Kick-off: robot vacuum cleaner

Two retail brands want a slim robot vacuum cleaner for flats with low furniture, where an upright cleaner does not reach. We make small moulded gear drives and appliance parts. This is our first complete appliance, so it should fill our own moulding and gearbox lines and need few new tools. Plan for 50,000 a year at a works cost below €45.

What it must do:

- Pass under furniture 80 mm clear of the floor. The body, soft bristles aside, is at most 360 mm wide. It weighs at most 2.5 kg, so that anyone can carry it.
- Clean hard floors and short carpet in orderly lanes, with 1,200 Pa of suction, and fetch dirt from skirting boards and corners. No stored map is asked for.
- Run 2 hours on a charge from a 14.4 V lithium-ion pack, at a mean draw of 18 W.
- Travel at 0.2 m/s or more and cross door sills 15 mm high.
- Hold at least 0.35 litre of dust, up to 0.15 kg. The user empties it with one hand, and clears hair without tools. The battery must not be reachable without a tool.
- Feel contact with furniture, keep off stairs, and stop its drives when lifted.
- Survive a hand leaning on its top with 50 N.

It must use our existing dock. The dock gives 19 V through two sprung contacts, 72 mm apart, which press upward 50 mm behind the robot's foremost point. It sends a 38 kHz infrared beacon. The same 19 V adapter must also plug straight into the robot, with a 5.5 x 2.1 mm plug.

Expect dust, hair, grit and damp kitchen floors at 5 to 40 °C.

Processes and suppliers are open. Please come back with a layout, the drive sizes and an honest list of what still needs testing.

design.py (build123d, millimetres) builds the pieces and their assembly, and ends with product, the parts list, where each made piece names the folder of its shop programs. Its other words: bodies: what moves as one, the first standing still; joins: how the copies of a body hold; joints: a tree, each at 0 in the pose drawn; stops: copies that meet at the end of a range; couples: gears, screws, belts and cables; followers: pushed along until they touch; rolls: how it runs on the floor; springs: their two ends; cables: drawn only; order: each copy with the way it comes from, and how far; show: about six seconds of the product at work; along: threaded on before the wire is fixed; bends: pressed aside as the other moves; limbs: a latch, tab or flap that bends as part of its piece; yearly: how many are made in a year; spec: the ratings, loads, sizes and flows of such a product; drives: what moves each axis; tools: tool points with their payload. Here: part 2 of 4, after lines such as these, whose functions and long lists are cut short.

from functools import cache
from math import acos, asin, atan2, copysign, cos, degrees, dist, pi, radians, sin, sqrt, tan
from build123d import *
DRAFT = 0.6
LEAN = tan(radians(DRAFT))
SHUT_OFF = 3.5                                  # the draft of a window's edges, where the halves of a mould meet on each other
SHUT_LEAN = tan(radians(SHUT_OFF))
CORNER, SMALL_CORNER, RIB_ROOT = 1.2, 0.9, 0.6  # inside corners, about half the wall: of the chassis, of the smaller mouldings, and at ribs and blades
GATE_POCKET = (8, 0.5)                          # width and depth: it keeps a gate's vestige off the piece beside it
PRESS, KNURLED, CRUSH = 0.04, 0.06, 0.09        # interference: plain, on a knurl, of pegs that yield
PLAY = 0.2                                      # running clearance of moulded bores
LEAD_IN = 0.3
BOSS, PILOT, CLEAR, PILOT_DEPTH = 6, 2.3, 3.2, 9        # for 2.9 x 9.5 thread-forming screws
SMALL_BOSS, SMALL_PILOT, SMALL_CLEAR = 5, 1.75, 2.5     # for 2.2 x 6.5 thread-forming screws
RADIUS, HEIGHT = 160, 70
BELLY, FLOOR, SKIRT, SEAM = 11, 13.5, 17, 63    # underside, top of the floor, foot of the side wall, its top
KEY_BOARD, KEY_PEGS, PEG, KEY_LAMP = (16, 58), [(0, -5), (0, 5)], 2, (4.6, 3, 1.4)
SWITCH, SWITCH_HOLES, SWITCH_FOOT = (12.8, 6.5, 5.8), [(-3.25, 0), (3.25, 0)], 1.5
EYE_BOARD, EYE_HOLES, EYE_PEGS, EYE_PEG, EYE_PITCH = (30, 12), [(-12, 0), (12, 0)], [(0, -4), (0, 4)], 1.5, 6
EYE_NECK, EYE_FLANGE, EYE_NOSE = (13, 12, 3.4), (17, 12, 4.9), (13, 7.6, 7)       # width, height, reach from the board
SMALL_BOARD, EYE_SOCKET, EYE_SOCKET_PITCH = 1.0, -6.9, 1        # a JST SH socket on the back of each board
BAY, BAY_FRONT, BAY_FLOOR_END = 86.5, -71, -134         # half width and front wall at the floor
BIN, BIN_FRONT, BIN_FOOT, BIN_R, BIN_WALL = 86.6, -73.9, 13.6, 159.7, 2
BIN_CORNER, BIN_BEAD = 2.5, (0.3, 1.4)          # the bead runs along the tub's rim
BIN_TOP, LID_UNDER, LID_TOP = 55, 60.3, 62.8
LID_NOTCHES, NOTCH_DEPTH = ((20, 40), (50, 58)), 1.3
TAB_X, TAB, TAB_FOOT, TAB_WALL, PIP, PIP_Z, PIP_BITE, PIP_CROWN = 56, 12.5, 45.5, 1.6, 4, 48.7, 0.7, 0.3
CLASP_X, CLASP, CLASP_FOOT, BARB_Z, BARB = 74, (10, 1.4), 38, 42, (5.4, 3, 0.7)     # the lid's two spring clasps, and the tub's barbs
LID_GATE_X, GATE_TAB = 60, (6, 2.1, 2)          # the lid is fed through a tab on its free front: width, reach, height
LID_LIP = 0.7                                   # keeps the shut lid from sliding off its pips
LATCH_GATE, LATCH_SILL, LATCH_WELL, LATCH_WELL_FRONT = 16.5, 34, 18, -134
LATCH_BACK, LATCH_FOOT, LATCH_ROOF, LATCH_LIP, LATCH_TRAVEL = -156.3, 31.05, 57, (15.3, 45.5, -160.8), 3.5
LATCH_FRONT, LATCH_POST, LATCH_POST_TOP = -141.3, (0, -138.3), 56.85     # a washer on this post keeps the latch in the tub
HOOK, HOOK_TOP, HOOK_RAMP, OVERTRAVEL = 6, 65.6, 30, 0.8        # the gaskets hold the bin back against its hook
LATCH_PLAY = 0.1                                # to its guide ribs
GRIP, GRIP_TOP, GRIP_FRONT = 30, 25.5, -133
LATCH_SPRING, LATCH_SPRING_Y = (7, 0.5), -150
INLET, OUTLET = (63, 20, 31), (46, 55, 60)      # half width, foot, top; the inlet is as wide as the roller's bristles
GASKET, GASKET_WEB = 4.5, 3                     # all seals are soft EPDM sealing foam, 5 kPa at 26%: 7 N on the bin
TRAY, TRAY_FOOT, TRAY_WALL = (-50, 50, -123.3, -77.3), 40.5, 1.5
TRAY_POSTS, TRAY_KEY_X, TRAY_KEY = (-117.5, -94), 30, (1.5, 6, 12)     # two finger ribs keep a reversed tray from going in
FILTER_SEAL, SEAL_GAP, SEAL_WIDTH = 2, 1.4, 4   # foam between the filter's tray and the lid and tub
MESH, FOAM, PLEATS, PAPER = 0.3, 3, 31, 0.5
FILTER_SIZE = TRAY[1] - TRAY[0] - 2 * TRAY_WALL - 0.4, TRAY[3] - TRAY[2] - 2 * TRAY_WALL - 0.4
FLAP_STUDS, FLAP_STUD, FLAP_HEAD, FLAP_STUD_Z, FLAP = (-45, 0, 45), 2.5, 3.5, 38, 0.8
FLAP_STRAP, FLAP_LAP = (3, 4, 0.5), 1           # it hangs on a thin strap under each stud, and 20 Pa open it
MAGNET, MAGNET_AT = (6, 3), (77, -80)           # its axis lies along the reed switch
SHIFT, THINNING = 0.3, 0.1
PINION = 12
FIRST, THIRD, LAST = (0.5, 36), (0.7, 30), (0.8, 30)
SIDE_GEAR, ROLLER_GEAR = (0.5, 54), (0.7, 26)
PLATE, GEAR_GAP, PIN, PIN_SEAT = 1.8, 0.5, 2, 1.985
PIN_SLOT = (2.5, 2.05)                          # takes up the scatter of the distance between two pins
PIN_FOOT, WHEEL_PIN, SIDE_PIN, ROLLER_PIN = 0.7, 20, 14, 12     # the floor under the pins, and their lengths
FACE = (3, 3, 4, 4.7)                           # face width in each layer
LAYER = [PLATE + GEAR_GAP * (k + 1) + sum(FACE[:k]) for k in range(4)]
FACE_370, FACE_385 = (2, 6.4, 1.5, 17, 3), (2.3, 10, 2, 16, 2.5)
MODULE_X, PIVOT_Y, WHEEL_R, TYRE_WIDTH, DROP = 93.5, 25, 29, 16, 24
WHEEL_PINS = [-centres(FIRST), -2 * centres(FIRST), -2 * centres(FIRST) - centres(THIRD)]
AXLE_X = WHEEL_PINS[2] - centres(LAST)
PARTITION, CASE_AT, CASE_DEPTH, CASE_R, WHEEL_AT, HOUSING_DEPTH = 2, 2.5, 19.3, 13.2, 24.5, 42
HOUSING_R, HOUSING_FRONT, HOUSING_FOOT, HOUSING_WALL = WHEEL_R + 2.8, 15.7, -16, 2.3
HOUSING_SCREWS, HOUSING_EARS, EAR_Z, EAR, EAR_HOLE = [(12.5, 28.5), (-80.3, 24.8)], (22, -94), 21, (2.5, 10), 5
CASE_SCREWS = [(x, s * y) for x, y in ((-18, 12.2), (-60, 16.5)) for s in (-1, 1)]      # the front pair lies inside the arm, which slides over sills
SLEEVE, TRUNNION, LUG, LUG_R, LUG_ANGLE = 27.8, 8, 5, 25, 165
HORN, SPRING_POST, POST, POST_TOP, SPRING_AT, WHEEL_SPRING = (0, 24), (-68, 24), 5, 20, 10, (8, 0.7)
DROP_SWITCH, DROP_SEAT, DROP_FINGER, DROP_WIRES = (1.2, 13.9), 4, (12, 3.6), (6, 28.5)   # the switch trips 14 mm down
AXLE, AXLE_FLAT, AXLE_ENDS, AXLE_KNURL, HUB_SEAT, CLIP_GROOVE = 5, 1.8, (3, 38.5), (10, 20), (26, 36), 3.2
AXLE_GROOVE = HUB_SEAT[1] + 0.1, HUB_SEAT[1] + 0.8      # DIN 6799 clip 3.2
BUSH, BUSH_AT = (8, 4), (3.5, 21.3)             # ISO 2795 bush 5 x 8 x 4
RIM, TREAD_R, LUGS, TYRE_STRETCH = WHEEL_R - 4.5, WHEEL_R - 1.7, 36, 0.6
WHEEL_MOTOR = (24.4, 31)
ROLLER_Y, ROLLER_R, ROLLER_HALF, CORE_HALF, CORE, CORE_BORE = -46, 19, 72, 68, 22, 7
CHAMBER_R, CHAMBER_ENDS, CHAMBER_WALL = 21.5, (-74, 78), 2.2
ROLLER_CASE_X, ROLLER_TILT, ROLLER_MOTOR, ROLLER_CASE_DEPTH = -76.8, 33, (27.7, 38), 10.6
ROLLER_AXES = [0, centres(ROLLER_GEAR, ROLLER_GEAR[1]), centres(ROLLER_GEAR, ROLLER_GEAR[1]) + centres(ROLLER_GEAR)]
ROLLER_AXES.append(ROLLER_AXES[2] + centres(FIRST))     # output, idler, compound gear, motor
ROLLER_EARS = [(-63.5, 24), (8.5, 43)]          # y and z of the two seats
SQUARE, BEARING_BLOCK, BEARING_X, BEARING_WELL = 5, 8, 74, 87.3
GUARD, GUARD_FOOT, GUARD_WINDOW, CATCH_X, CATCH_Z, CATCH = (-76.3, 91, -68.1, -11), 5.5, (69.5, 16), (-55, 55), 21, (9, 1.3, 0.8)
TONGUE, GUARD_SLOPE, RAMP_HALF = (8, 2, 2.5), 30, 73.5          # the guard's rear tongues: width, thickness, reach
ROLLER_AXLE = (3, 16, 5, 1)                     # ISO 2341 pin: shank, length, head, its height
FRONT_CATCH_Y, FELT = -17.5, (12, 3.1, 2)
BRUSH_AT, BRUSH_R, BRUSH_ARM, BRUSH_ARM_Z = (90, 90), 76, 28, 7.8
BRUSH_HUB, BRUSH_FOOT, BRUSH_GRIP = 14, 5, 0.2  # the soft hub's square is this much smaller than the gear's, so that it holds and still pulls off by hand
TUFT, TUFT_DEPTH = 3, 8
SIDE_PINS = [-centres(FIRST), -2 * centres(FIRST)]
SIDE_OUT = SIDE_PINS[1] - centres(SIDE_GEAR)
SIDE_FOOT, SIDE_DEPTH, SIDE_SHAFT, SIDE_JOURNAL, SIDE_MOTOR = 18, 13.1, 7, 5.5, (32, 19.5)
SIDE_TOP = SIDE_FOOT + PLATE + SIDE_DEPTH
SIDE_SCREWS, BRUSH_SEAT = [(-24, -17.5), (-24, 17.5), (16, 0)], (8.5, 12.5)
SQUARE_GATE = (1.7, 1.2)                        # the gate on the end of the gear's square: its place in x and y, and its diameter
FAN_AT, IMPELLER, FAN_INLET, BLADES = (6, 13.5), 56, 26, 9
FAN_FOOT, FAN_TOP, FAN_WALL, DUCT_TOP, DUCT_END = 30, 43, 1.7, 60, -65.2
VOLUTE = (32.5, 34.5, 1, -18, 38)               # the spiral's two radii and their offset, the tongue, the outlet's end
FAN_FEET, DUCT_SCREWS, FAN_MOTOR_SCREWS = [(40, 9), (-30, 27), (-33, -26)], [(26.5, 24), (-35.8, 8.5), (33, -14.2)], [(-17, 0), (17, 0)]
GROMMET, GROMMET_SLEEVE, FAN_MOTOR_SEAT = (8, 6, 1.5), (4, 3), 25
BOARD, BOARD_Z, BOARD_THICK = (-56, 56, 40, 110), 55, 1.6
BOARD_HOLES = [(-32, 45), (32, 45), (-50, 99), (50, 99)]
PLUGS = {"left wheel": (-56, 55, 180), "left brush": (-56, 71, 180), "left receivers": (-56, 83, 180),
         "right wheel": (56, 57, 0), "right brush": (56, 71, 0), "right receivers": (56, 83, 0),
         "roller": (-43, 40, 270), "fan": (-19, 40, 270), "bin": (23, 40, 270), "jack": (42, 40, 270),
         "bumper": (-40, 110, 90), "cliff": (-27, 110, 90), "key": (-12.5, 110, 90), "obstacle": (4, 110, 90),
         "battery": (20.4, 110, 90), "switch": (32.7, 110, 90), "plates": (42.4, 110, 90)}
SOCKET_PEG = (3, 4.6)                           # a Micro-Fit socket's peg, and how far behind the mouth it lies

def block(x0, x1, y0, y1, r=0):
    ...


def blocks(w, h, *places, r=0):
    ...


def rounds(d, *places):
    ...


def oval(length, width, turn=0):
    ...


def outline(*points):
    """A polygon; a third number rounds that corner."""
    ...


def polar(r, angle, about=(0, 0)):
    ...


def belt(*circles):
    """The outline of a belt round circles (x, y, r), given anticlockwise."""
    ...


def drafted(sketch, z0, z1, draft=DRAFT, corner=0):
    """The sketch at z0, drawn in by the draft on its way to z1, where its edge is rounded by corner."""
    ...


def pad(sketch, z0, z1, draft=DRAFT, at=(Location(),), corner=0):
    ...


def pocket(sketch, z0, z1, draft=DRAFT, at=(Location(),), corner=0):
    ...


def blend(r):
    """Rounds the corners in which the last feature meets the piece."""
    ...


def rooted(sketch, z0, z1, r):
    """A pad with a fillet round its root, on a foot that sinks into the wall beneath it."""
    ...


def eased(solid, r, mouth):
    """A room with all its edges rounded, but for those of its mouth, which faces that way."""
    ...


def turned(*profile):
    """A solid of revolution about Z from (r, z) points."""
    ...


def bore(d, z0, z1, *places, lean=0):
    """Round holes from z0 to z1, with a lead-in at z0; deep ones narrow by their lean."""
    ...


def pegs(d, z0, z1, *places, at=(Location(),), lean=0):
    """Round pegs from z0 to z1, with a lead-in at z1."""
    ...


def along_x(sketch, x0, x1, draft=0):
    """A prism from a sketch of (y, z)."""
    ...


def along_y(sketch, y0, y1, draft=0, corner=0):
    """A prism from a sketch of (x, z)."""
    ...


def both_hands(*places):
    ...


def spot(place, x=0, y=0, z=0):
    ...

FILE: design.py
# Sensors and boards
def eye_holder(apertures):
    """Its neck stands on the board at z = 0; flange and board take the chassis wall between them."""
    with BuildPart() as part:
        pad(blocks(*EYE_NECK[:2]), EYE_NECK[2], 0)
        pad(blocks(*EYE_FLANGE[:2]), EYE_NECK[2], EYE_FLANGE[2], 0)
        pad(blocks(*EYE_NOSE[:2]), EYE_FLANGE[2], EYE_NOSE[2], 0)
        pocket(apertures, 0, EYE_NOSE[2])
        pegs(EYE_PEG - PLAY, 0, -SMALL_BOARD - 0.6, *EYE_PEGS)
    return part.part


def make_sensor_holder():
    return eye_holder(rounds(4.6, (-EYE_PITCH / 2, 0), (EYE_PITCH / 2, 0)))


def make_receiver_holder():
    return eye_holder(blocks(8.8, 5.4, r=0.5))


def eye_board():
    with BuildPart() as part:
        pad(blocks(*EYE_BOARD, r=1), 0, SMALL_BOARD, 0)
        pocket(rounds(SMALL_CLEAR, *EYE_HOLES), 0, SMALL_BOARD, 0)
        pocket(rounds(EYE_PEG, *EYE_PEGS), 0, SMALL_BOARD, 0)
    return part.part


def make_sensor_board():
    return eye_board()


def make_receiver_board():
    return eye_board()


def make_key_board():
    with BuildPart() as part:
        pad(blocks(*KEY_BOARD, r=2), 0, SMALL_BOARD, 0)
        pocket(rounds(PEG, *KEY_PEGS), 0, SMALL_BOARD, 0)
    return part.part


def make_main_board():
    with BuildPart() as part:
        pad(block(*BOARD, 2), 0, BOARD_THICK, 0)
        pocket(rounds(CLEAR, *BOARD_HOLES), 0, BOARD_THICK, 0)
        pocket(rounds(SOCKET_PEG[0], *[polar(-SOCKET_PEG[1], PLUGS[name][2], PLUGS[name]) for name in ("battery", "switch")]), 0, BOARD_THICK, 0)
    return part.part


# Dust bin
def bin_plan(inset):
    with BuildSketch() as s:
        Circle(BIN_R - inset)
        add(block(inset - BIN, BIN - inset, -RADIUS - 10, BIN_FRONT - inset), mode=Mode.INTERSECT)
        fillet(s.vertices(), max(BIN_CORNER - inset, 1.5))
    return s.sketch


def bin_shape(inset):
    """The tub's outside, or its room."""
    foot, heel = BIN_FOOT + inset, 149 - inset / 6
    belly = turned((0, foot), (heel, foot), (heel + 15, foot + 5), (heel + 15, HEIGHT), (0, HEIGHT))
    return belly & drafted(bin_plan(inset), BIN_TOP, BELLY)


def tub_front_holes():
    half, z0, z1 = INLET
    shapes = block(-half, half, z0, z1, 2), rounds(FLAP_STUD, *[(x, FLAP_STUD_Z) for x in FLAP_STUDS])
    return [solid for s in shapes for solid in along_y(s, BIN_FRONT + 1, BIN_FRONT - 3.2).solids()]


def tub_rear_holes():
    """The latch's gate, and two holes on whose tops the lid's pips bear."""
    gate = along_y(block(-LATCH_GATE, LATCH_GATE, LATCH_SILL, BIN_TOP + 10, 4), -RADIUS - 1, LATCH_BACK + 0.5)
    return [gate, *along_y(rounds(PIP + 0.3, *both_hands((TAB_X, PIP_Z - 0.03))), -RADIUS - 1, -145.5).solids()]


def latch_guide(z):
    """The y of the ribs in front of the latch, which lean by their draft."""
    return LATCH_FRONT + LATCH_PLAY - (BIN_TOP - z) * LEAN


def make_bin_tub():
    x0, x1, y0, y1 = TRAY
    step, floor = GRIP_TOP + BIN_WALL, BIN_FOOT + 1
    with BuildPart() as part:
        add(bin_shape(0) & drafted(block(-BIN, BIN, -RADIUS - 10, BIN_FRONT, BIN_CORNER), BIN_TOP, BIN_FOOT, corner=BIN_WALL))
        proud, high = BIN_BEAD
        bead = turned((BIN_R - 1, BIN_TOP - high), (BIN_R + proud - 0.1, BIN_TOP - high), (BIN_R + proud, BIN_TOP), (BIN_R - 1, BIN_TOP))
        add(bead & drafted(block(BIN_CORNER - BIN, BIN - BIN_CORNER, -RADIUS - 5, 0), BIN_TOP, TRAY_FOOT))
        # finger grip under the rear, and the latch's well on top of it
        outer = SMALL_CORNER + BIN_WALL
        grip = drafted(block(-GRIP - 2, GRIP + 2, -RADIUS - 10, GRIP_FRONT + 2, outer), BIN_FOOT, step, corner=outer - 0.5)
        well = drafted(block(-LATCH_WELL - 2.1, LATCH_WELL + 2.1, -RADIUS - 10, LATCH_WELL_FRONT + 2.1, outer), SKIRT, SEAM)
        add(eased(bin_shape(BIN_WALL) - grip - well, SMALL_CORNER, (0, 0, 1)), mode=Mode.SUBTRACT)
        add(bin_shape(BIN_WALL) & drafted(block(-LATCH_WELL - 0.2, LATCH_WELL + 0.2, -RADIUS - 10, LATCH_WELL_FRONT + 0.2, 1.5), BIN_TOP, step, corner=SMALL_CORNER), mode=Mode.SUBTRACT)
        lip = turned((BIN_R - 5.2, 0), (BIN_R - 3.9, 0), (BIN_R - 3.2, step), (BIN_R - 5.7, step))
        behind, ahead = (drafted(block(-GRIP, GRIP, -RADIUS - 5, GRIP_FRONT), BIN_FOOT - 1, GRIP_TOP) - lip).solids().sort_by(Axis.Y)
        add([behind, eased(ahead, SMALL_CORNER, (0, 0, -1))], mode=Mode.SUBTRACT)
        pegs(LATCH_SPRING[0] - 3, step, step + 3, (0, LATCH_SPRING_Y))
        pad(rounds(SMALL_BOSS + 0.6, LATCH_POST), step - 1, LATCH_POST_TOP)
        pad(block(-1.1, 1.1, LATCH_POST[1], LATCH_WELL_FRONT + 1), step - 1, BIN_TOP)
        pad(blocks(4, 2, *both_hands((LATCH_WELL - 1, latch_guide(step - 1) + 1))), step - 1, BIN_TOP)
        bore(SMALL_PILOT, LATCH_POST_TOP, LATCH_POST_TOP - 7, LATCH_POST, lean=LEAN)
        pocket(rounds(3, LATCH_POST), GRIP_TOP, LATCH_POST_TOP - 9)
        # ribs that carry and place the filter tray
        pad(blocks(14, 1.8, *both_hands(*((x1, y) for y in TRAY_POSTS))), floor, TRAY_FOOT + 6)
        blend(RIB_ROOT)
        pocket(block(x0 - 0.4, x1 + 0.4, y0, y1), BIN_TOP, TRAY_FOOT)
        rib = outline((GRIP_FRONT + 1, floor), (y0 + 0.05, floor), (y0 - 0.3, TRAY_FOOT + 6), (LATCH_WELL_FRONT + 1, TRAY_FOOT + 6), (LATCH_WELL_FRONT + 1, step - 1), (GRIP_FRONT + 1, step - 1))
        add(along_x(rib, -2, 2) & drafted(block(-1.05, 1.05, -RADIUS, 0), floor, BIN_TOP))
        blend(RIB_ROOT)
        # a slim rib at each side of the lid's tabs, and the barbs for its clasps
        rib_xs = TAB_X - TAB / 2 - 0.9, TAB_X + TAB / 2 + 0.9
        pad(rounds(1.8, *both_hands(*((x, -sqrt((BIN_R - BIN_WALL - 0.1) ** 2 - x ** 2)) for x in rib_xs))), SKIRT + 0.5, BIN_TOP - 0.5)
        wide, high, bite = BARB
        barb = outline((BIN_FRONT - 0.5, BARB_Z), (BIN_FRONT + 0.2 + bite, BARB_Z), (BIN_FRONT + 0.2 + bite, BARB_Z + 0.6), (BIN_FRONT - 0.5, BARB_Z + high))
        add([along_x(barb, s * CLASP_X - wide / 2, s * CLASP_X + wide / 2) for s in (1, -1)])
        add(tub_front_holes() + tub_rear_holes(), mode=Mode.SUBTRACT)
    return part.part


def lid_shape(inset, top):
    return drafted(bin_plan(inset), BIN_TOP, top)


def clasp_eyes():
    wide, high, _ = BARB
    return along_y(blocks(wide + 0.6, high, *both_hands((CLASP_X, BARB_Z + high / 2))), BIN_FRONT - 0.5, BIN_FRONT + 3).solids()


def lid_outlet():
    """The clean side of the filter, open to the front."""
    return drafted(block(-OUTLET[0], OUTLET[0], TRAY[2] + 3.5, BIN_FRONT + 1), BIN_TOP, LID_UNDER, SHUT_OFF)


def make_bin_lid():
    """Its rear pips slide into the tub's holes, and the front is pressed down until both clasps click; only the clasps bend."""
    x0, x1, y0, y1 = TRAY
    tab_r, front = BIN_R - BIN_WALL - 0.2, BIN_FRONT - BIN_WALL - 0.15
    with BuildPart() as part:
        add(lid_shape(0, LID_TOP))
        add(lid_shape(BIN_WALL, LID_UNDER), mode=Mode.SUBTRACT)
        # the wall round the clean side of the filter
        pad(block(x0 + 0.6, x1 - 0.6, y0 + 0.6, BIN_FRONT - 1), LID_UNDER + 0.5, BIN_TOP + SEAL_GAP)
        add(lid_outlet(), mode=Mode.SUBTRACT)
        # the wall that parts the latch's well from the dust
        well = lid_shape(BIN_WALL / 2, LID_TOP) & drafted(block(-LATCH_WELL - 2, LATCH_WELL + 2, -RADIUS - 5, LATCH_WELL_FRONT + 2), LID_UNDER + 0.5, BIN_TOP)
        add(well - drafted(block(-LATCH_WELL - 0.2, LATCH_WELL + 0.2, -RADIUS - 10, LATCH_WELL_FRONT + 0.2), BIN_TOP, LID_TOP))
        # at each side a stiff tab with its pip, a clasp, and lips that place the lid in the tub
        dome = (PIP ** 2 / 4 + PIP_CROWN ** 2) / (2 * PIP_CROWN)
        tab = turned((tab_r - TAB_WALL, TAB_FOOT), (tab_r - 0.1, TAB_FOOT), (tab_r, BIN_TOP), (tab_r + 1, BIN_TOP), (tab_r + 1, LID_UNDER + 0.5), (tab_r - TAB_WALL - 0.2, LID_UNDER + 0.5))
        inner, outer = BIN_FRONT + 0.1, BIN_FRONT + 0.1 + CLASP[1]
        clasp = outline((inner - 1, LID_TOP), (inner - 1, BIN_TOP), (inner, BIN_TOP), (inner + 0.15, BARB_Z - 2), (inner + 0.8, CLASP_FOOT), (outer + 0.6, CLASP_FOOT),
                        (outer, BARB_Z - 2), (outer, BIN_TOP), (outer - 0.1, LID_TOP))
        for s in (1, -1):
            add(tab & along_y(block(s * TAB_X - TAB / 2, s * TAB_X + TAB / 2, TAB_FOOT, LID_TOP, 1), -RADIUS, GRIP_FRONT) & drafted(blocks(TAB, 60, (s * TAB_X, -150)), LID_TOP, TRAY_FOOT))
            wall = BIN_R - BIN_WALL - (BIN_TOP - PIP_Z) * LEAN
            crown = Pos(*polar(wall + PIP_BITE + PIP_CROWN - dome, s * degrees(asin(TAB_X / wall)) - 90), PIP_Z) * Solid.make_sphere(dome)
            add((crown & along_y(rounds(PIP, (s * TAB_X, PIP_Z)), -RADIUS, GRIP_FRONT)) - drafted(rounds(2 * tab_r - 0.6), TRAY_FOOT, BIN_TOP, 0))
            add(along_x(clasp, -BIN, BIN) & drafted(blocks(CLASP[0], 20, (s * CLASP_X, BIN_FRONT)), LID_TOP, CLASP_FOOT))
            side = BIN - BIN_WALL - 0.2
            pad(block(s * (side - 1.4), s * side, -131, -105), BIN_TOP, BIN_TOP - 4)
            pad(block(s * (side - 1.5), s * (side + 1), -131.1, -104.9), LID_UNDER + 0.5, BIN_TOP)
            pad(block(s * (x1 + 4), s * (x1 + 18), front - 1.3, front), BIN_TOP, BIN_TOP - LID_LIP)
            pad(block(s * (x1 + 3.9), s * (x1 + 18.1), front - 1.4, front + 1), LID_UNDER + 0.5, BIN_TOP)
        add(clasp_eyes(), mode=Mode.SUBTRACT)
        pocket(block(-LATCH_WELL, LATCH_WELL, LATCH_BACK - 1.2, LATCH_BACK), BIN_TOP, LATCH_ROOF + 1)
        pocket(block(-HOOK - 0.4, HOOK + 0.4, LATCH_BACK - 1.2, LATCH_BACK + hook_length() + 0.5), LID_TOP, LID_UNDER, 0)
        for a, b in LID_NOTCHES:
            pocket(blocks(b - a, 30, *both_hands(((a + b) / 2, -152))), LID_TOP, LID_TOP - NOTCH_DEPTH, 0)
        wide, reach, high = GATE_TAB
        pad(block(LID_GATE_X - wide / 2, LID_GATE_X + wide / 2, BIN_FRONT - 1, BIN_FRONT + reach), BIN_TOP, BIN_TOP + high)
        pad(blocks(MAGNET[1] + 3.2, MAGNET[0] + 3.6, MAGNET_AT), LID_UNDER + 0.5, BIN_TOP + 0.2)
        pocket(blocks(MAGNET[1] + PLAY, MAGNET[0] + PLAY, MAGNET_AT), BIN_TOP + 0.2, LID_UNDER)
    return part.part


def hook_length():
    """A short land, then the ramp down to below the rim."""
    return 0.6 + (HOOK_TOP - SEAM + 0.4) / tan(radians(HOOK_RAMP))


def make_bin_latch():
    half, front = LATCH_WELL - 0.25, LATCH_FRONT
    lip_half, lip_foot, lip_y = LATCH_LIP
    with BuildPart() as part:
        add(along_y(block(-half, half, LATCH_FOOT, LATCH_ROOF, 2), LATCH_BACK, front + 1, DRAFT))
        # its front runs on the tub's ribs, and two pads on the tub's wall, so that it cannot rock
        add(along_x(outline(*((latch_guide(z) - LATCH_PLAY, z) for z in (GRIP_TOP, SEAM)), (front + 2, SEAM), (front + 2, GRIP_TOP)), -BIN, BIN), mode=Mode.SUBTRACT)
        add(along_y(blocks(1, 5, *both_hands((half - 0.65, BIN_TOP - 3.5))), LATCH_BACK, LATCH_BACK - 0.25))
        add(along_y(block(-lip_half, lip_half, lip_foot, BIN_TOP + 5, 3), LATCH_BACK, lip_y - 1, DRAFT) & drafted(rounds(-2 * lip_y), LATCH_FOOT, BIN_TOP - 0.3, 0))
        # the thumb pocket, dished in the middle
        add(along_y(block(-lip_half + 1.8, lip_half - 1.8, lip_foot + 1.8, BIN_TOP + 0.1, 1.2), lip_y - 1, front - 1.8, DRAFT, SMALL_CORNER), mode=Mode.SUBTRACT)
        add(along_y(rounds(60, (0, lip_foot + 31)), lip_y - 1, front - 1.8, DRAFT, SMALL_CORNER) & along_y(block(-9, 9, lip_foot, lip_foot + 3), lip_y - 1, front), mode=Mode.SUBTRACT)
        # hollow under it, with two ribs that keep the spring
        add(along_y(block(-half + 2, half - 2, LATCH_FOOT - 2, lip_foot - 0.6, 1.2), front + 1, LATCH_BACK + 1.8, DRAFT, SMALL_CORNER), mode=Mode.SUBTRACT)
        add(along_y(blocks(1.4, 6, *both_hands((LATCH_SPRING[0] / 2 + 1, lip_foot - 3))), LATCH_BACK + 1, front - 2, DRAFT))
        add(along_y(blocks(2, 1.2, *both_hands((LATCH_SPRING[0] / 2 - 1, lip_foot - 1))), LATCH_BACK + 1, LATCH_SPRING_Y + 3.5, DRAFT))
        # the hook: a blade, and three ribs that are its ramp
        toe = LATCH_BACK + hook_length()
        hook = outline((LATCH_BACK, LATCH_ROOF - 1), (LATCH_BACK, HOOK_TOP), (LATCH_BACK + 0.6, HOOK_TOP), (toe, SEAM - 0.4), (toe, LATCH_ROOF - 1))
        add(along_x(hook, -HOOK - 1, HOOK + 1) & along_y(block(-HOOK, HOOK, LATCH_SILL, HEIGHT), LATCH_BACK, front, DRAFT))
        add(along_y(blocks(3, 12, *both_hands((HOOK / 2 - 0.6, LATCH_ROOF + 6.2))), toe, LATCH_BACK + 2.2, DRAFT), mode=Mode.SUBTRACT)
    return part.part


def make_filter_tray():
    x0, x1, y0, y1 = TRAY
    w, across, along = TRAY_WALL, 6, 3
    with BuildPart() as part:
        pad(block(*TRAY, 2), BIN_TOP, TRAY_FOOT)
        thick, reach, deep = TRAY_KEY
        pad(blocks(thick, reach + 1, *both_hands((TRAY_KEY_X, y0 - (reach - 1) / 2))), BIN_TOP, BIN_TOP - deep)
        pocket(block(x0 + w, x1 - w, y0 + w, y1 - w, 0.8), BIN_TOP, TRAY_FOOT + w)
        dx, dy = (x1 - x0 - 5) / across, (y1 - y0 - 5) / along
        cells = [((i - (across - 1) / 2) * dx, (y0 + y1) / 2 + (j - (along - 1) / 2) * dy) for i in range(across) for j in range(along)]
        pocket(blocks(dx - 1.6, dy - 1.6, *cells, r=1), TRAY_FOOT, TRAY_FOOT + w, 0)
    return part.part


def filter_layer(thick):
    with BuildPart() as part:
        pad(blocks(*FILTER_SIZE, r=1), 0, thick, 0)
    return part.part


def make_filter_foam():
    return filter_layer(FOAM)


FILTER_GASKET = TRAY[1] - TRAY[0], round(BIN_FRONT - BIN_WALL - TRAY[2] - 0.1, 1)
TRAY_SEAL = TRAY[1] - TRAY[0] - 4, SEAL_WIDTH + 1


def filter_gasket_corners():
    """A U under the lid's wall, open to the outlet."""
    half, end = FILTER_GASKET[0] / 2, FILTER_GASKET[1] / 2
    right = [(half, -end), (half, end), (half - SEAL_WIDTH, end), (half - SEAL_WIDTH, SEAL_WIDTH - end)]
    return right + [(-x, y) for x, y in right[::-1]]


def make_filter_gasket():
    with BuildPart() as part:
        pad(outline(*filter_gasket_corners()), 0, FILTER_SEAL, 0)
    return part.part


def make_tray_seal():
    with BuildPart() as part:
        pad(blocks(*TRAY_SEAL), 0, FILTER_SEAL, 0)
    return part.part


def make_inlet_flap():
    """It lies on z = 0, and y = 0 is the height of its studs, whose heads button through the tub's wall."""
    half, z0, z1 = INLET
    wide, long, thick = FLAP_STRAP
    top, shank, head = z1 + FLAP_LAP - FLAP_STUD_Z, FLAP_STUD / 2, FLAP_HEAD / 2
    with BuildPart() as part:
        pad(block(-half - 2, half + 2, z0 - FLAP_LAP - FLAP_STUD_Z, top, 2), 0, FLAP, 0)
        pad(block(FLAP_STUDS[0] - 4, FLAP_STUDS[-1] + 4, top + long, -top - long, 1), 0, FLAP, 0)
        pad(blocks(wide, long + 1, *[(x, top + long / 2) for x in FLAP_STUDS]), FLAP - thick, FLAP, 0)
        stud = turned((0, 0), (shank, 0), (shank, -BIN_WALL), (head, -BIN_WALL), (head, -BIN_WALL - 0.4), (shank - 0.4, -BIN_WALL - 1.6), (0, -BIN_WALL - 1.6))
        add([stud.moved(Pos(x, 0)) for x in FLAP_STUDS])
    return part.part


def gasket(port):
    half, z0, z1 = port
    with BuildPart() as part:
        pad(blocks(2 * (half + GASKET_WEB), z1 - z0 + 2 * GASKET_WEB, r=2 + GASKET_WEB), 0, GASKET, 0)
        pocket(blocks(2 * half, z1 - z0, r=2), 0, GASKET, 0)
    return part.part


def make_inlet_gasket():
    return gasket(INLET)


def make_outlet_gasket():
    return gasket(OUTLET)


# Gears. Wheels have a tooth on +x and pinions a gap, so that a train in line meshes as drawn.
def teeth(module, count, shift, turn=0):
    pressure = radians(20)
    pitch = module * count / 2
    base, root, tip = pitch * cos(pressure), pitch - module * (1.25 - shift), pitch + module * (1 + shift - 0.1 * (shift > 0))
    start = max(base, root)

    def half(r):
        roll = acos(min(base / r, 1))
        return degrees((pi / 2 + 2 * shift * tan(pressure) - THINNING) / count + tan(pressure) - pressure - tan(roll) + roll)

    edges = []
    for k in range(count):
        mid, step = (k + turn) * 360 / count, 360 / count
        for side in (-1, 1):
            edges.append(Edge.make_three_point_arc(*(polar(r, mid + side * half(r)) for r in (start, (start + tip) / 2, tip))))
            if root < start:
                edges.append(Edge.make_line(polar(root, mid + side * half(start)), polar(start, mid + side * half(start))))
        edges.append(Edge.make_line(polar(tip, mid - half(tip)), polar(tip, mid + half(tip))))
        edges.append(Edge.make_line(polar(root, mid + half(start)), polar(root, mid + step - half(start))))
    return Face(Wire(edges))


def compound_gear(wheel, next_module, layer):
    top = FACE[layer] + GEAR_GAP + FACE[layer + 1] + 0.3
    with BuildPart() as part:
        pad(teeth(*wheel, -SHIFT), 0, FACE[layer], 0)
        pad(teeth(next_module, PINION, SHIFT, 0.5), FACE[layer], top, 0)
        bore(PIN + PLAY, 0, top)
    return part.part


def gear_top(layer):
    return LAYER[layer + 1] + FACE[layer + 1] + 0.3


def motor_pinion(face):
    with BuildPart() as part:
        pad(teeth(FIRST[0], PINION, SHIFT, 0.5), 0, FACE[0] + 0.6, 0)
        bore(face[0] - KNURLED, 0, FACE[0] + 0.6)
    return part.part


def make_motor_pinion():
    return motor_pinion(FACE_370)


def make_roller_pinion():
    return motor_pinion(FACE_385)


def make_first_gear():
    return compound_gear(FIRST, FIRST[0], 0)


def make_second_gear():
    return compound_gear(FIRST, THIRD[0], 1)


def make_third_gear():
    return compound_gear(THIRD, LAST[0], 2)


AXLE_GEAR_HUB = BUSH_AT[0] + BUSH[1] + 0.2 - CASE_AT - LAYER[3]
AXLE_GEAR_WAIST = (AXLE_GEAR_HUB + FACE[3]) / 2


def make_axle_gear():
    """Its bore is drafted from both ends, and is tightest on the middle of the knurl."""
    hub = AXLE_GEAR_HUB
    with BuildPart() as part:
        pad(teeth(*LAST, -SHIFT), 0, FACE[3], 0)
        add(turned((4.4, 0), (8.8, 0), (8.7, FACE[3] - 2.2), (4.5, FACE[3] - 2.2)), mode=Mode.SUBTRACT)
        pad(rounds(AXLE + 3.6), 0, hub)
        for end in (hub, FACE[3]):
            bore(AXLE + 0.05, end, AXLE_GEAR_WAIST, lean=0.065 / abs(end - AXLE_GEAR_WAIST))
    return part.part


def make_roller_idler():
    with BuildPart() as part:
        pad(teeth(*ROLLER_GEAR, -SHIFT), 0, FACE[2], 0)
        bore(PIN + PLAY, 0, FACE[2])
    return part.part


def make_roller_gear():
    with BuildPart() as part:
        pad(teeth(*ROLLER_GEAR, SHIFT, 0.5), 0, FACE[2], 0)
        pad(rounds(SQUARE + 4.4), 0, 0.1 - LAYER[1], 0)
        pegs(SQUARE, FACE[2], FACE[2] + 2.5)
        pocket(blocks(SQUARE, SQUARE), 0.1 - LAYER[1], 1.8)      # the square socket that drives the roller
    return part.part


def make_side_brush_gear():
    foot, shoulder = (SIDE_TOP - z - LAYER[2] for z in BRUSH_SEAT)
    with BuildPart() as part:
        pad(teeth(*SIDE_GEAR, -SHIFT), 0, FACE[0], 0)
        pegs(SIDE_JOURNAL, 0, 0.3 - LAYER[2], lean=LEAN)
        pegs(SIDE_SHAFT, FACE[0], shoulder, lean=LEAN)
        add(drafted(blocks(SQUARE, SQUARE), shoulder, foot) & drafted(rounds(SIDE_SHAFT - 0.6), shoulder, foot))
        pocket(rounds(3), 0.3 - LAYER[2], foot - 6)
        bore(2, foot, foot - 6, lean=LEAN)      # cored from both ends
    return part.part


# Gear cases: the motor's face lies on z = 0, and the gears climb away from it layer by layer.
def case_body(ends, screws, boss, pilot, depth, corner=0):
    """A tub round two circles (x, y, inner radius), with screw bosses on its wall."""
    pad(belt(*[(x, y, r + 1.8) for x, y, r in ends]), 0, depth)
    pocket(belt(*ends), depth, PLATE, corner=corner)
    pad(rounds(boss + 0.4, *screws), 0, depth)
    bore(pilot, depth, depth - 7, *screws, lean=LEAN)
    pocket(rounds(boss - 2.4, *screws), 0, depth - 7)


def motor_holes(face):
    return (0, face[3] / 2), (0, -face[3] / 2)


def motor_seat(place, face=FACE_370):
    pocket(rounds(face[1] + 0.1), 0, PLATE, 0, at=[place])
    pocket(rounds(face[4] + 0.2, *motor_holes(face)), 0, PLATE, 0, at=[place])


def pin_bosses(root, tips, floor):
    """A boss from the plate's inner face at root to each tip (x, y, z), with a blind seat for its pin; a cover bulges over that seat."""
    for x, y, z in tips:
        pad(rounds(PIN + 2.5, (x, y)), root, z)
        if floor > root:
            pad(rounds(PIN + 2, (x, y)), root + 1, floor + 0.8)
        bore(PIN_SEAT, z, floor, (x, y))


def cover_plate(ends, screws, boss, clear, depth):
    """A flat cover with a lip that enters the tub at its motor end."""
    pad(belt(*[(x, y, r + 1.6) for x, y, r in ends]), depth, depth + PLATE)
    pad(rounds(boss + 0.6, *screws), depth, depth + PLATE)
    pocket(rounds(clear, *screws), depth, depth + PLATE, 0)
    (x, y, r), far = ends
    lip = drafted(rounds(2 * r - 0.2), depth, depth - 1.2, 0) - drafted(rounds(2 * r - 2.6), depth, depth - 1.2, 0)
    add(Pos(x, y) * Rot(0, 0, degrees(atan2(y - far[1], x - far[0]))) * (lip & drafted(block(0, r, -r, r), depth, depth - 1.2, 0)))


def ear(x, y, before=5, behind=5):
    """A forked foot for a screw that comes down along y; the foot's faces lie at y and y + its thickness."""
    fork = along_y(Pos(x, EAR_HOLE + 10) * oval(20 + CLEAR, CLEAR, 90), y - 1, y + EAR[0] + 1)
    return drafted(block(x - behind, x + before, y - EAR_HOLE * LEAN, y + EAR[0] + EAR_HOLE * LEAN), 0, EAR[1]) - fork


# Wheel module
ARM_ENDS = (0, 0, CASE_R), (AXLE_X, 0, CASE_R)


def spring_post(place, top):
    """A washer screwed to its tip keeps the spring's hook on it."""
    pad(rounds(POST + 0.2, place), 0, top)
    bore(SMALL_PILOT, top, top - 6.5, place, lean=LEAN)
    pocket(rounds(2, place), 0, 5)


def make_right_gear_case():
    lug = polar(LUG_R, LUG_ANGLE)
    with BuildPart() as part:
        case_body(ARM_ENDS, CASE_SCREWS, SMALL_BOSS, SMALL_PILOT, CASE_DEPTH, SMALL_CORNER)
        motor_seat(Location())
        pin_bosses(PLATE, [(x, 0, LAYER[k] - 0.1) for k, x in enumerate(WHEEL_PINS)], PIN_FOOT)
        pad(rounds(BUSH[0] + 3, (AXLE_X, 0)), PLATE, BUSH_AT[0] - CASE_AT + BUSH[1] - 0.1)
        bore(BUSH[0] - PRESS, BUSH_AT[0] - CASE_AT + BUSH[1] - 0.1, BUSH_AT[0] - CASE_AT, (AXLE_X, 0))
        pocket(rounds(AXLE + 0.8, (AXLE_X, 0)), 0, PLATE, 0)
        # the sleeve round the motor is the inner pivot; the lug runs in the housing's arc slot
        add(turned((WHEEL_MOTOR[0] / 2 + 0.2, 0), (SLEEVE / 2, 0), (SLEEVE / 2, LEAD_IN - CASE_AT), (SLEEVE / 2 - LEAD_IN, -CASE_AT), (WHEEL_MOTOR[0] / 2 + 0.2, -CASE_AT)))
        pegs(LUG, 0, -CASE_AT, lug)
        # horn for the spring
        pad(outline((-7, CASE_R + 1), (7, CASE_R - 0.5), (POST / 2 + 0.8, HORN[1] + POST / 2 + 0.8), (-POST / 2 - 0.8, HORN[1] + POST / 2 + 0.8)), 0, 3)
        spring_post(HORN, POST_TOP - CASE_AT)
    return part.part

def make_left_gear_case():
    with BuildPart() as part:
        add(make_right_gear_case())
        mirror(about=Plane.XZ, mode=Mode.REPLACE)
    return part.part


def make_gear_cover():
    outside, seat = CASE_DEPTH + PLATE, BUSH_AT[1] - CASE_AT
    with BuildPart() as part:
        cover_plate(ARM_ENDS, CASE_SCREWS, SMALL_BOSS, SMALL_CLEAR, CASE_DEPTH)
        pin_bosses(CASE_DEPTH, [(x, 0, gear_top(k) + 0.2) for k, x in enumerate(WHEEL_PINS)], PIN_FOOT + WHEEL_PIN + 0.1)
        pad(rounds(BUSH[0] + 3.4, (AXLE_X, 0)), outside, seat + BUSH[1] + 0.4)
        bore(BUSH[0] - PRESS, seat + BUSH[1] + 0.4, CASE_DEPTH, (AXLE_X, 0))
        pad(rounds(TRUNNION + 0.4), outside, HOUSING_DEPTH - CASE_AT - 0.3)
        # this finger rises as the wheel drops, and presses the switch on the housing's cover
        pegs(DROP_FINGER[1], outside, HOUSING_DEPTH - DROP_SEAT - CASE_AT - 0.5, (DROP_FINGER[0], 0), lean=LEAN)
        pocket(rounds(TRUNNION - 3.4), CASE_DEPTH, HOUSING_DEPTH - CASE_AT - 2.3)
    return part.part


def housing_outline(grow, foot):
    r, front = HOUSING_R + grow, HOUSING_FRONT + grow
    with BuildSketch() as s:
        with BuildLine():
            Polyline((AXLE_X - r, 0), (AXLE_X - r, foot), (front, foot), (front, r), (AXLE_X, r))
            CenterArc((AXLE_X, 0), r, 90, 90)
        make_face()
    return s.sketch


def make_right_wheel_housing():
    slack, mouth = degrees(0.2 / LUG_R), HOUSING_DEPTH * LEAN
    with BuildPart() as part:
        pad(housing_outline(HOUSING_WALL, HOUSING_FOOT), 0, HOUSING_DEPTH)
        pocket(housing_outline(mouth, HOUSING_FOOT - 5), HOUSING_DEPTH, PARTITION, corner=CORNER)
        pad(rounds(SMALL_BOSS + 1.2, HOUSING_SCREWS[1]), 0, HOUSING_DEPTH)
        pad(block(HOUSING_SCREWS[0][0] - 3.1, HOUSING_FRONT + 1.5, HOUSING_SCREWS[0][1] - 3.1, HOUSING_R + 1.5), 0, HOUSING_DEPTH)
        pocket(rounds(3.8, *HOUSING_SCREWS), 0, HOUSING_DEPTH - 8)
        bore(SMALL_PILOT, HOUSING_DEPTH, HOUSING_DEPTH - 8, *HOUSING_SCREWS, lean=LEAN)
        bore(SLEEVE + PLAY, PARTITION, 0)
        with BuildSketch() as slot:
            SlotArc(Edge.make_circle(LUG_R, start_angle=LUG_ANGLE + slack, end_angle=LUG_ANGLE + DROP - slack), LUG + 0.4)
        extrude(slot.sketch, PARTITION, mode=Mode.SUBTRACT, both=True)
        # a rib ties the spring's post to the wall, and is the shoulder of its hook
        pad(blocks(8, 1.4, (SPRING_POST[0] - 5.5, SPRING_POST[1])), 0, SPRING_AT - 0.5)
        spring_post(SPRING_POST, POST_TOP)
        pocket(rounds(4, DROP_WIRES), 0, PARTITION, 0)
        add([ear(x, EAR_Z - WHEEL_R) for x in HOUSING_EARS])
    return part.part


def make_left_wheel_housing():
    with BuildPart() as part:
        add(make_right_wheel_housing())
        mirror(about=Plane.XZ, mode=Mode.REPLACE)
    return part.part


def make_right_wheel_cover():
    mouth = HOUSING_DEPTH * LEAN
    with BuildPart() as part:
        pad(housing_outline(HOUSING_WALL - mouth, HOUSING_FOOT + mouth), 0, 2)
        pad(rounds(SMALL_BOSS + 1, HOUSING_SCREWS[1]), 0, 2)
        pocket(rounds(SMALL_CLEAR, *HOUSING_SCREWS), 0, 2, 0)
        pad(rounds(TRUNNION + 4), 0, -6)
        bore(TRUNNION + 0.4, -6, 0, lean=LEAN)
        # the drop switch stands on a peg and a screw
        peg, screw = ((DROP_SWITCH[0] + x, DROP_SWITCH[1]) for x, _ in SWITCH_HOLES)
        pad(rounds(3.2, peg), 0, -DROP_SEAT)
        pegs(PEG - PLAY, -DROP_SEAT, -DROP_SEAT - 3, peg)
        pad(rounds(4.4, screw), 0, -DROP_SEAT)
        bore(1.4, -DROP_SEAT, 0.8, screw, lean=LEAN)
        # two ribs place it in the housing's mouth
        pad(block(-20, 6, HOUSING_R + mouth - 1.5, HOUSING_R + mouth - 0.1), 0, -2, 0)
        pad(block(HOUSING_FRONT + mouth - 1.5, HOUSING_FRONT + mouth - 0.1, HOUSING_FOOT + 2, 20), 0, -2, 0)
    return part.part


def make_left_wheel_cover():
    with BuildPart() as part:
        add(make_right_wheel_cover())
        mirror(about=Plane.XZ, mode=Mode.REPLACE)
    return part.part


def make_wheel_axle():
    r, (start, end), (z0, z1) = AXLE / 2, AXLE_ENDS, AXLE_GROOVE
    with BuildPart() as part:
        add(turned((0, start), (r - LEAD_IN, start), (r, start + LEAD_IN), (r, z0), (CLIP_GROOVE / 2, z0), (CLIP_GROOVE / 2, z1),
                   (r, z1), (r, end - LEAD_IN), (r - LEAD_IN, end), (0, end)))
        pocket(block(AXLE_FLAT, AXLE, -AXLE, AXLE), HUB_SEAT[0], end, 0)
    return part.part


def make_wheel_hub():
    """z as in the wheel module: the web lies deep in the rim, toward the outside."""
    inner, outer, (z0, z1) = WHEEL_AT, WHEEL_AT + TYRE_WIDTH, HUB_SEAT
    with BuildPart() as part:
        add(turned((0, z0), (4.6, z0), (4.7, z1 - 2, SMALL_CORNER), (RIM - 1.9, z1 - 2, SMALL_CORNER), (RIM - 1.7, inner), (RIM + 1.2, inner), (RIM + 1.17, inner + 1.2),
                   (RIM, inner + 1.2), (RIM - 0.15, outer), (RIM - 1.7, outer), (RIM - 1.8, z1, SMALL_CORNER), (0, z1)))
        pad(block(10, RIM - 1, -0.7, 0.7), z1 - 0.5, z1 + 2.5, at=[Rot(0, 0, a) for a in range(0, 360, 60)])
        with BuildSketch() as seat:
            Circle(AXLE / 2 + 0.08)
            with Locations((AXLE_FLAT + 0.08, 0)):
                Rectangle(AXLE, AXLE, align=(Align.MIN, Align.CENTER), mode=Mode.SUBTRACT)
        for end in HUB_SEAT:
            pocket(seat.sketch, end, (z0 + z1) / 2)
    return part.part


def make_tyre():
    """Two staggered rows of lugs; it is stretched onto the hub."""
    z0, z1 = WHEEL_AT + 1.2, WHEEL_AT + TYRE_WIDTH
    mid = (z0 + z1) / 2
    with BuildPart() as part:
        add(turned((RIM - TYRE_STRETCH, z0), (TREAD_R, z0), (TREAD_R, z1), (RIM - 0.15 - TYRE_STRETCH, z1)))
        lug = block(TREAD_R - 0.5, WHEEL_R - 0.03, -1.5, 1.5)
        pad(lug, mid, z1, 0, at=[Rot(0, 0, k * 360 / LUGS) for k in range(LUGS)])
        pad(lug, mid, z0, 0, at=[Rot(0, 0, (k + 0.5) * 360 / LUGS) for k in range(LUGS)])
    return part.part


def coil(size, length):
    outer, wire = size
    with BuildPart() as part:
        add(turned((outer / 2 - wire, 0), (outer / 2, 0), (outer / 2, length), (outer / 2 - wire, length)))
    return part.part


WHEEL_SPRING_LENGTH = HORN[0] - SPRING_POST[0] + POST
LATCH_SPRING_FOOT = GRIP_TOP + BIN_WALL
LATCH_SPRING_LENGTH = LATCH_LIP[1] - 1.6 - LATCH_SPRING_FOOT


def make_wheel_spring():
    return coil(WHEEL_SPRING, WHEEL_SPRING_LENGTH)


def make_latch_spring():
    return coil(LATCH_SPRING, LATCH_SPRING_LENGTH)


# Roller drive, in a frame with its origin on the roller's axis, x forward and y down
def on_train(along, across=0):
    return spot(Rot(0, 0, -ROLLER_TILT), along, across)[:2]


ROLLER_ENDS = (*on_train(ROLLER_AXES[3]), 12), (0, 0, 10.6)
ROLLER_SCREWS = [on_train(18, 14.2), on_train(18, -14.2), on_train(ROLLER_AXES[3] + 15)]


def make_roller_gear_case():
    with BuildPart() as part:
        case_body(ROLLER_ENDS, ROLLER_SCREWS, SMALL_BOSS, SMALL_PILOT, ROLLER_CASE_DEPTH, SMALL_CORNER)
        motor_seat(Pos(*ROLLER_ENDS[0][:2]) * Rot(0, 0, -ROLLER_TILT), FACE_385)
        pin_bosses(PLATE, [(*on_train(ROLLER_AXES[2]), LAYER[0] - 0.1), (*on_train(ROLLER_AXES[1]), LAYER[1] - 0.1)], PIN_FOOT)
        pad(rounds(SQUARE + 7.6), PLATE, LAYER[1] - 0.2)
        bore(SQUARE + 4.5 + PLAY, LAYER[1] - 0.2, 0, lean=LEAN)
        room = drafted(belt(*ROLLER_ENDS), ROLLER_CASE_DEPTH + 1, -1, 0)
        add([ear(y - ROLLER_Y, ROLLER_R - z - EAR[0], *reach) - room for (y, z), reach in zip(ROLLER_EARS, ((10, 4), (3.9, 5.5)))])
    return part.part


def make_roller_gear_cover():
    depth, idler_top, floor = ROLLER_CASE_DEPTH, LAYER[1] + FACE[2], PIN_FOOT + ROLLER_PIN + 0.1
    with BuildPart() as part:
        cover_plate(ROLLER_ENDS, ROLLER_SCREWS, SMALL_BOSS, SMALL_CLEAR, depth)
        pin_bosses(depth, [(*on_train(ROLLER_AXES[2]), depth - 0.3)], floor)
        # the idler's seat is a slot along the train: its flanks carry the teeth's load, and the other pin places the cover
        idler = Pos(*on_train(ROLLER_AXES[1])) * Rot(0, 0, -ROLLER_TILT)
        pad(oval(PIN_SLOT[0] + 2.5, PIN_SLOT[1] + 2.5), depth, idler_top + 0.2, at=[idler])
        pad(oval(PIN_SLOT[0] + 2, PIN_SLOT[1] + 2), depth + 1, floor + 0.8, at=[idler])
        pocket(oval(*PIN_SLOT), idler_top, floor, 0, at=[idler])
        pocket(oval(*(size + 2 * LEAD_IN for size in PIN_SLOT)), idler_top + 0.2, idler_top + 0.3 + LEAD_IN, 45, at=[idler])
        pad(rounds(SQUARE + 3), depth, idler_top + 0.2)
        bore(SQUARE + PLAY, idler_top + 0.2, depth + PLATE)
    return part.part


# Roller brush, along z
ROWS = [Rot(0, 0, a) for a in range(0, 360, 60)]


def row_foot(grow, reach):
    """The T-shaped foot of a fin or bristle row, with its stem out to reach."""
    r, stem = CORE / 2, 0.8 + grow
    return outline((r - 3.6 - grow, -2 - grow), (r - 1.8 + grow, -2 - grow), (r - 1.8 + grow, -stem), (reach, -stem),
                   (reach, stem), (r - 1.8 + grow, stem), (r - 1.8 + grow, 2 + grow), (r - 3.6 - grow, 2 + grow))


def core_section():
    with BuildSketch() as s:
        Circle(CORE / 2)
        RegularPolygon(CORE_BORE / 2 + 1, 6, major_radius=False, rotation=30, mode=Mode.SUBTRACT)
        add([row * row_foot(0.1, CORE) for row in ROWS], mode=Mode.SUBTRACT)
    return s.sketch


def make_roller_core():
    with BuildPart() as part:
        pad(core_section(), -CORE_HALF, CORE_HALF, 0)
    return part.part


def make_roller_fin():
    with BuildPart() as part:
        pad(row_foot(0, ROLLER_R - 0.1), 0.1 - CORE_HALF, CORE_HALF - 0.1, 0)
    return part.part


def roller_cap():
    """A flange on the core's end at z = 0, a rim that keeps hair off the bearing, and a hexagon spigot."""
    depth = ROLLER_HALF - CORE_HALF
    add(turned((0, 0), (CORE / 2, 0), (CORE / 2 - 0.05, depth), (CORE / 2 - 1.4, depth), (CORE / 2 - 1.5, 2), (0, 2)))
    pad(outline(*(polar((CORE_BORE / 2 + 0.97) / cos(pi / 6), a) for a in range(30, 390, 60))), 0, -7)
    return depth


def make_roller_drive_cap():
    neck = -ROLLER_CASE_X - CORE_HALF - 0.2
    with BuildPart() as part:
        roller_cap()
        pad(rounds(SQUARE + 3), 2, neck)
        pad(blocks(SQUARE - 0.1, SQUARE - 0.1), neck, neck + 4.6)
        pocket(rounds(4.6), -7, neck - 2)
        pocket(rounds(2.2), neck - 2, neck + 3)
    return part.part


def make_roller_end_cap():
    with BuildPart() as part:
        depth = roller_cap()
        pad(rounds(8), 2, depth)
        bore(ROLLER_AXLE[0] + 0.05, depth, -7)
    return part.part


def make_roller_bearing():
    """The pin's head lies sunk in it, and keeps it on the roller."""
    d, _, head, high = ROLLER_AXLE
    with BuildPart() as part:
        pad(blocks(BEARING_BLOCK, BEARING_BLOCK, r=1.5), 0, BEARING_BLOCK)
        bore(d + PLAY, 0, BEARING_BLOCK)
        pocket(rounds(head + 0.4), BEARING_BLOCK, BEARING_BLOCK - high - 0.6, 0)
    return part.part


def make_felt_washer():
    outer, hole, thick = FELT
    with BuildPart() as part:
        pad(rounds(outer), 0, thick, 0)
        pocket(rounds(hole), 0, thick, 0)
    return part.part


def make_roller_guard():
    """Its tongues go into the chamber's rear wall, and the front swings up until two catches click."""
    x0, x1, y0, y1 = GUARD
    _, thick, barb = CATCH
    plate, sunk, lip = GUARD_FOOT + 1.8, GUARD_FOOT + 1.3, ROLLER_Y - GUARD_WINDOW[1]
    with BuildPart() as part:
        pad(block(*GUARD, 4), BELLY, GUARD_FOOT, GUARD_SLOPE)
        pocket(block(x0 + 1.9, x1 - 1.9, y0 + 1.9, y1 - 1.9, 3), BELLY, plate, GUARD_SLOPE, corner=SMALL_CORNER)
        pocket(blocks(2 * GUARD_WINDOW[0], 2 * GUARD_WINDOW[1], (0, ROLLER_Y), r=2), GUARD_FOOT, plate, 0)
        # the ramp from the scraper up to the throat's sill
        ramp = outline((lip, plate), (y0 + 0.9, INLET[1]), (y0 + 0.1, INLET[1]), (y0, BELLY), (y0 + 3, plate))
        add(along_x(ramp, -BAY, BAY) & drafted(block(-RAMP_HALF, RAMP_HALF, BAY_FRONT, ROLLER_Y), plate, INLET[1]))
        add([along_y(blocks(*TONGUE[:2], (x, FLOOR + 0.1 + TONGUE[1] / 2)), y0 + 1, y0 - TONGUE[2]) for x in CATCH_X])
        # this rib bears on the chamber's front wall, so that a push cannot slide the tongues out
        pad(block(-GUARD_WINDOW[0], GUARD_WINDOW[0], ROLLER_Y + CHAMBER_R - 1.7, ROLLER_Y + CHAMBER_R - 0.05), sunk, FLOOR)
        blend(RIB_ROOT)
        # a saddle under the far bearing, and the rib behind it that keeps the roller in its socket
        end = BEARING_X + BEARING_BLOCK + 0.2
        pad(blocks(1.6, BEARING_BLOCK, (BEARING_X + 2, ROLLER_Y), (BEARING_X + 6, ROLLER_Y)), sunk, ROLLER_R - BEARING_BLOCK / 2 - 0.1)
        blend(RIB_ROOT)
        pad(block(end - 0.1, end + 2.1, ROLLER_Y - 4, ROLLER_Y + 2.4), plate, ROLLER_R + 2)
        # the catches let go on a 45 degree ramp at a finger's pull
        arm = outline(*((FRONT_CATCH_Y + u, z) for u, z in ((-thick - 0.3, sunk), (0, sunk), (0, CATCH_Z), (barb, CATCH_Z + barb), (barb, CATCH_Z + 1.2), (-0.3, CATCH_Z + 3.2), (-thick + 0.2, CATCH_Z + 3.2))))
        add([along_x(arm, -BAY, BAY) & catch_taper(x) for x in CATCH_X])
        blend(RIB_ROOT)
        add(catch_windows(CATCH_Z), mode=Mode.SUBTRACT)
    return part.part


def catch_taper(x):
    """A catch and the window under its barb narrow together toward the top."""
    return drafted(blocks(CATCH[0], 20, (x, FRONT_CATCH_Y)), GUARD_FOOT, CATCH_Z + 5, SHUT_OFF)


def catch_windows(top):
    rise = top - GUARD_FOOT
    section = outline(*((FRONT_CATCH_Y + u, z) for u, z in ((-0.2, GUARD_FOOT), (2, GUARD_FOOT), (2 - rise * SHUT_LEAN, top), (rise * LEAN - 0.2, top))))
    return [along_x(section, -BAY, BAY) & catch_taper(x) for x in CATCH_X]


def scraper_section():
    """Its flange lies round the guard's rear edge, and its lip carries the ramp down to the floor."""
    slope, rise = tan(radians(GUARD_SLOPE)), 4
    land = GUARD[2] + (BELLY - GUARD_FOOT) * slope - ROLLER_Y + GUARD_WINDOW[1]
    return outline((0, 0), (land, 0), (land - rise * slope, rise), (land - rise * slope - 1, rise - 0.6), (land - 0.7, -1.2), (-1.6, -1.2), (0.1, -5), (1.1, -5), (0, -1.2))


def make_scraper():
    with BuildPart() as part:
        pad(scraper_section(), -GUARD_WINDOW[0], GUARD_WINDOW[0], 0)
    return part.part


# Side brush drive; it hangs motor up, so its z points down
SIDE_ENDS = (0, 0, 12), (SIDE_OUT, 0, 14.5)


def make_side_gear_case():
    with BuildPart() as part:
        case_body(SIDE_ENDS, SIDE_SCREWS, BOSS, PILOT, SIDE_DEPTH, RIB_ROOT)     # a larger corner would run under the motor's screw heads
        motor_seat(Location())
        pin_bosses(PLATE, [(x, 0, LAYER[k] - 0.1) for k, x in enumerate(SIDE_PINS)], PIN_FOOT)
        pad(rounds(SIDE_JOURNAL + 3.4, (SIDE_OUT, 0)), PLATE, LAYER[2] - 0.2)
        bore(SIDE_JOURNAL + PLAY, LAYER[2] - 0.2, 0, (SIDE_OUT, 0), lean=LEAN)
    return part.part


def make_side_gear_cover():
    outside, inside, collar = SIDE_DEPTH + PLATE, LAYER[2] + FACE[0] + 0.1, SIDE_TOP - BRUSH_SEAT[1] - 0.3
    with BuildPart() as part:
        cover_plate(SIDE_ENDS, SIDE_SCREWS, BOSS, CLEAR, SIDE_DEPTH)
        pin_bosses(SIDE_DEPTH, [(x, 0, gear_top(0) + LAYER[k] - LAYER[0] + 0.2) for k, x in enumerate(SIDE_PINS)], PIN_FOOT + SIDE_PIN + 0.1)
        pad(rounds(SIDE_SHAFT + 3.4, (SIDE_OUT, 0)), SIDE_DEPTH, inside)
        pad(rounds(SIDE_SHAFT + 3.6, (SIDE_OUT, 0)), outside, collar)
        bore(SIDE_SHAFT + PLAY, inside, collar, (SIDE_OUT, 0), lean=LEAN)
    return part.part


ARMS, BRUSH_TOP = [Rot(0, 0, a) for a in (0, 180)], BELLY - 0.6


def tuft_holes(reach):
    return [a * along_x(rounds(TUFT, (0, BRUSH_ARM_Z)), BRUSH_ARM - TUFT_DEPTH, reach) for a in ARMS]


def make_side_brush_hub():
    """A saucer that rides up over edges, pushed onto the gear's square; its soft arms give way."""
    seat, boss, half = BRUSH_SEAT[0], SQUARE - 0.4, TUFT / 2 + 1
    with BuildPart() as part:
        add(turned((0, BRUSH_FOOT), (3.6, BRUSH_FOOT), (BRUSH_HUB, BRUSH_TOP - 0.9), (BRUSH_HUB + 0.1, BRUSH_TOP), (0, BRUSH_TOP)))
        add(turned((boss + 0.1, BRUSH_TOP), (boss + 0.2, BRUSH_FOOT + 2.4), (BRUSH_HUB - 2.8, BRUSH_TOP)), mode=Mode.SUBTRACT)
        pad(rounds(2 * boss), BRUSH_TOP, BRUSH_SEAT[1] - 0.1)
        with BuildSketch() as arm:
            with BuildLine():
                under = CenterArc((0, BRUSH_ARM_Z), half, 180, 180)
                Polyline(under @ 1, (half + 0.05, BRUSH_TOP), (-half - 0.05, BRUSH_TOP), under @ 0)
            make_face()
        add([a * along_x(arm.sketch, boss - 1, BRUSH_ARM) for a in ARMS])
        add(tuft_holes(BRUSH_ARM), mode=Mode.SUBTRACT)
        pocket(blocks(SQUARE - BRUSH_GRIP, SQUARE - BRUSH_GRIP), BRUSH_SEAT[1], seat)
        # a dimple in each corner of the seat clears the gate's vestige, however the square goes in
        at, gate = SQUARE_GATE
        pocket(rounds(gate + 0.2, *both_hands((at, at), (at, -at))), seat, seat - GATE_POCKET[1])
        pocket(rounds(4.8), BRUSH_FOOT, seat - 1.5)     # keeps the wall even
    return part.part


# Fan and duct, about the fan's axis
def spiral(grow, end=0):
    """The volute's outline, with its outlet toward +x."""
    small, large, offset, tongue, outlet = VOLUTE
    small, large, tongue = small + grow, large + grow, tongue + grow
    start = degrees(asin((tongue - offset) / small))
    with BuildSketch() as s:
        with BuildLine():
            CenterArc((0, offset), small, start, 90 - start)
            CenterArc((0, -offset), large, 90, 180)
            Polyline((0, -offset - large), (outlet + end, -offset - large), (outlet + end, tongue), polar(small, start, (0, offset)))
        make_face()
    return s.sketch


def make_fan_housing():
    floor = FAN_FOOT + PLATE
    with BuildPart() as part:
        pad(spiral(FAN_WALL), FAN_FOOT, FAN_TOP)
        pad(rounds(SMALL_BOSS + 0.4, *DUCT_SCREWS), FAN_FOOT, FAN_TOP)
        for x, y in FAN_FEET:
            pad(belt((x, y, 4.6), (0.75 * x, 0.75 * y, 7)), FAN_FOOT, floor)
        pocket(spiral(0, 2), FAN_TOP, floor, corner=SMALL_CORNER)
        bore(SMALL_PILOT, FAN_TOP, FAN_TOP - 7, *DUCT_SCREWS, lean=LEAN)
        pocket(rounds(SMALL_CLEAR, *DUCT_SCREWS), FAN_FOOT, FAN_TOP - 7)
        pocket(rounds(GROMMET[1], *FAN_FEET), FAN_FOOT, floor, 0)
        pad(rounds(SMALL_BOSS + 0.2, *FAN_MOTOR_SCREWS), FAN_FOOT, FAN_MOTOR_SEAT)
        bore(SMALL_PILOT, FAN_MOTOR_SEAT, FAN_FOOT + 0.7, *FAN_MOTOR_SCREWS, lean=LEAN)
        bore(8.1, FAN_FOOT, floor)
    return part.part


def make_impeller():
    """Backward-curved blades, for turning anticlockwise seen from above."""
    foot, plate, top, r0, r1 = FAN_FOOT + 2.6, FAN_FOOT + 4, FAN_TOP - 0.7, FAN_INLET / 2 - 1, IMPELLER / 2 - 0.8
    with BuildPart() as part:
        add(turned((0, foot), (IMPELLER / 2 + 1, foot), (IMPELLER / 2 + 1, plate), (4.6, plate, 1.5), (3.4, plate + 2), (3, top - 2.3), (0, top - 2.3)))
        with BuildSketch() as blade:
            SlotArc(Edge.make_three_point_arc(polar(r0, 0), polar((r0 + r1) / 2, -36), polar(r1, -62)), 1.3)
        pad(blade.sketch, plate - 0.5, top, at=[Rot(0, 0, k * 360 / BLADES) for k in range(BLADES)])
        blend(RIB_ROOT)
        add(drafted(rounds(IMPELLER), foot, FAN_TOP), mode=Mode.INTERSECT)
        bore(2.97, foot, top)
    return part.part


def duct_outline(inset):
    x, y = OUTLET[0] + GASKET_WEB + 1, DUCT_END - FAN_AT[1] + 3
    return belt((0, 0, FAN_INLET / 2 + 6 - inset), (-x - FAN_AT[0], y, 3 - inset), (x - FAN_AT[0], y, 3 - inset))


def duct_mouth():
    y = DUCT_END - FAN_AT[1]
    return drafted(block(-OUTLET[0] - FAN_AT[0], OUTLET[0] - FAN_AT[0], y - 1, y + 3), DUCT_TOP, OUTLET[1])


def make_duct():
    """Its floor is the lid of the fan housing too."""
    floor = FAN_TOP + PLATE
    with BuildPart() as part:
        pad(spiral(FAN_WALL), FAN_TOP, floor)
        pad(rounds(SMALL_BOSS + 1, *DUCT_SCREWS), FAN_TOP, floor)
        pad(duct_outline(0), FAN_TOP, floor - 0.5, 0)
        add(rooted(duct_outline(0), floor, DUCT_TOP, SMALL_CORNER) & drafted(spiral(FAN_WALL), FAN_TOP, DUCT_TOP))
        pad(duct_outline(0), floor - 0.5, DUCT_TOP)
        pocket(duct_outline(1.8), DUCT_TOP, floor, corner=SMALL_CORNER)
        add(duct_mouth(), mode=Mode.SUBTRACT)
        pocket(rounds(FAN_INLET + 1.6), floor, FAN_TOP, 24)
        pocket(rounds(SMALL_CLEAR, *DUCT_SCREWS), FAN_TOP, floor, 0)
    return part.part
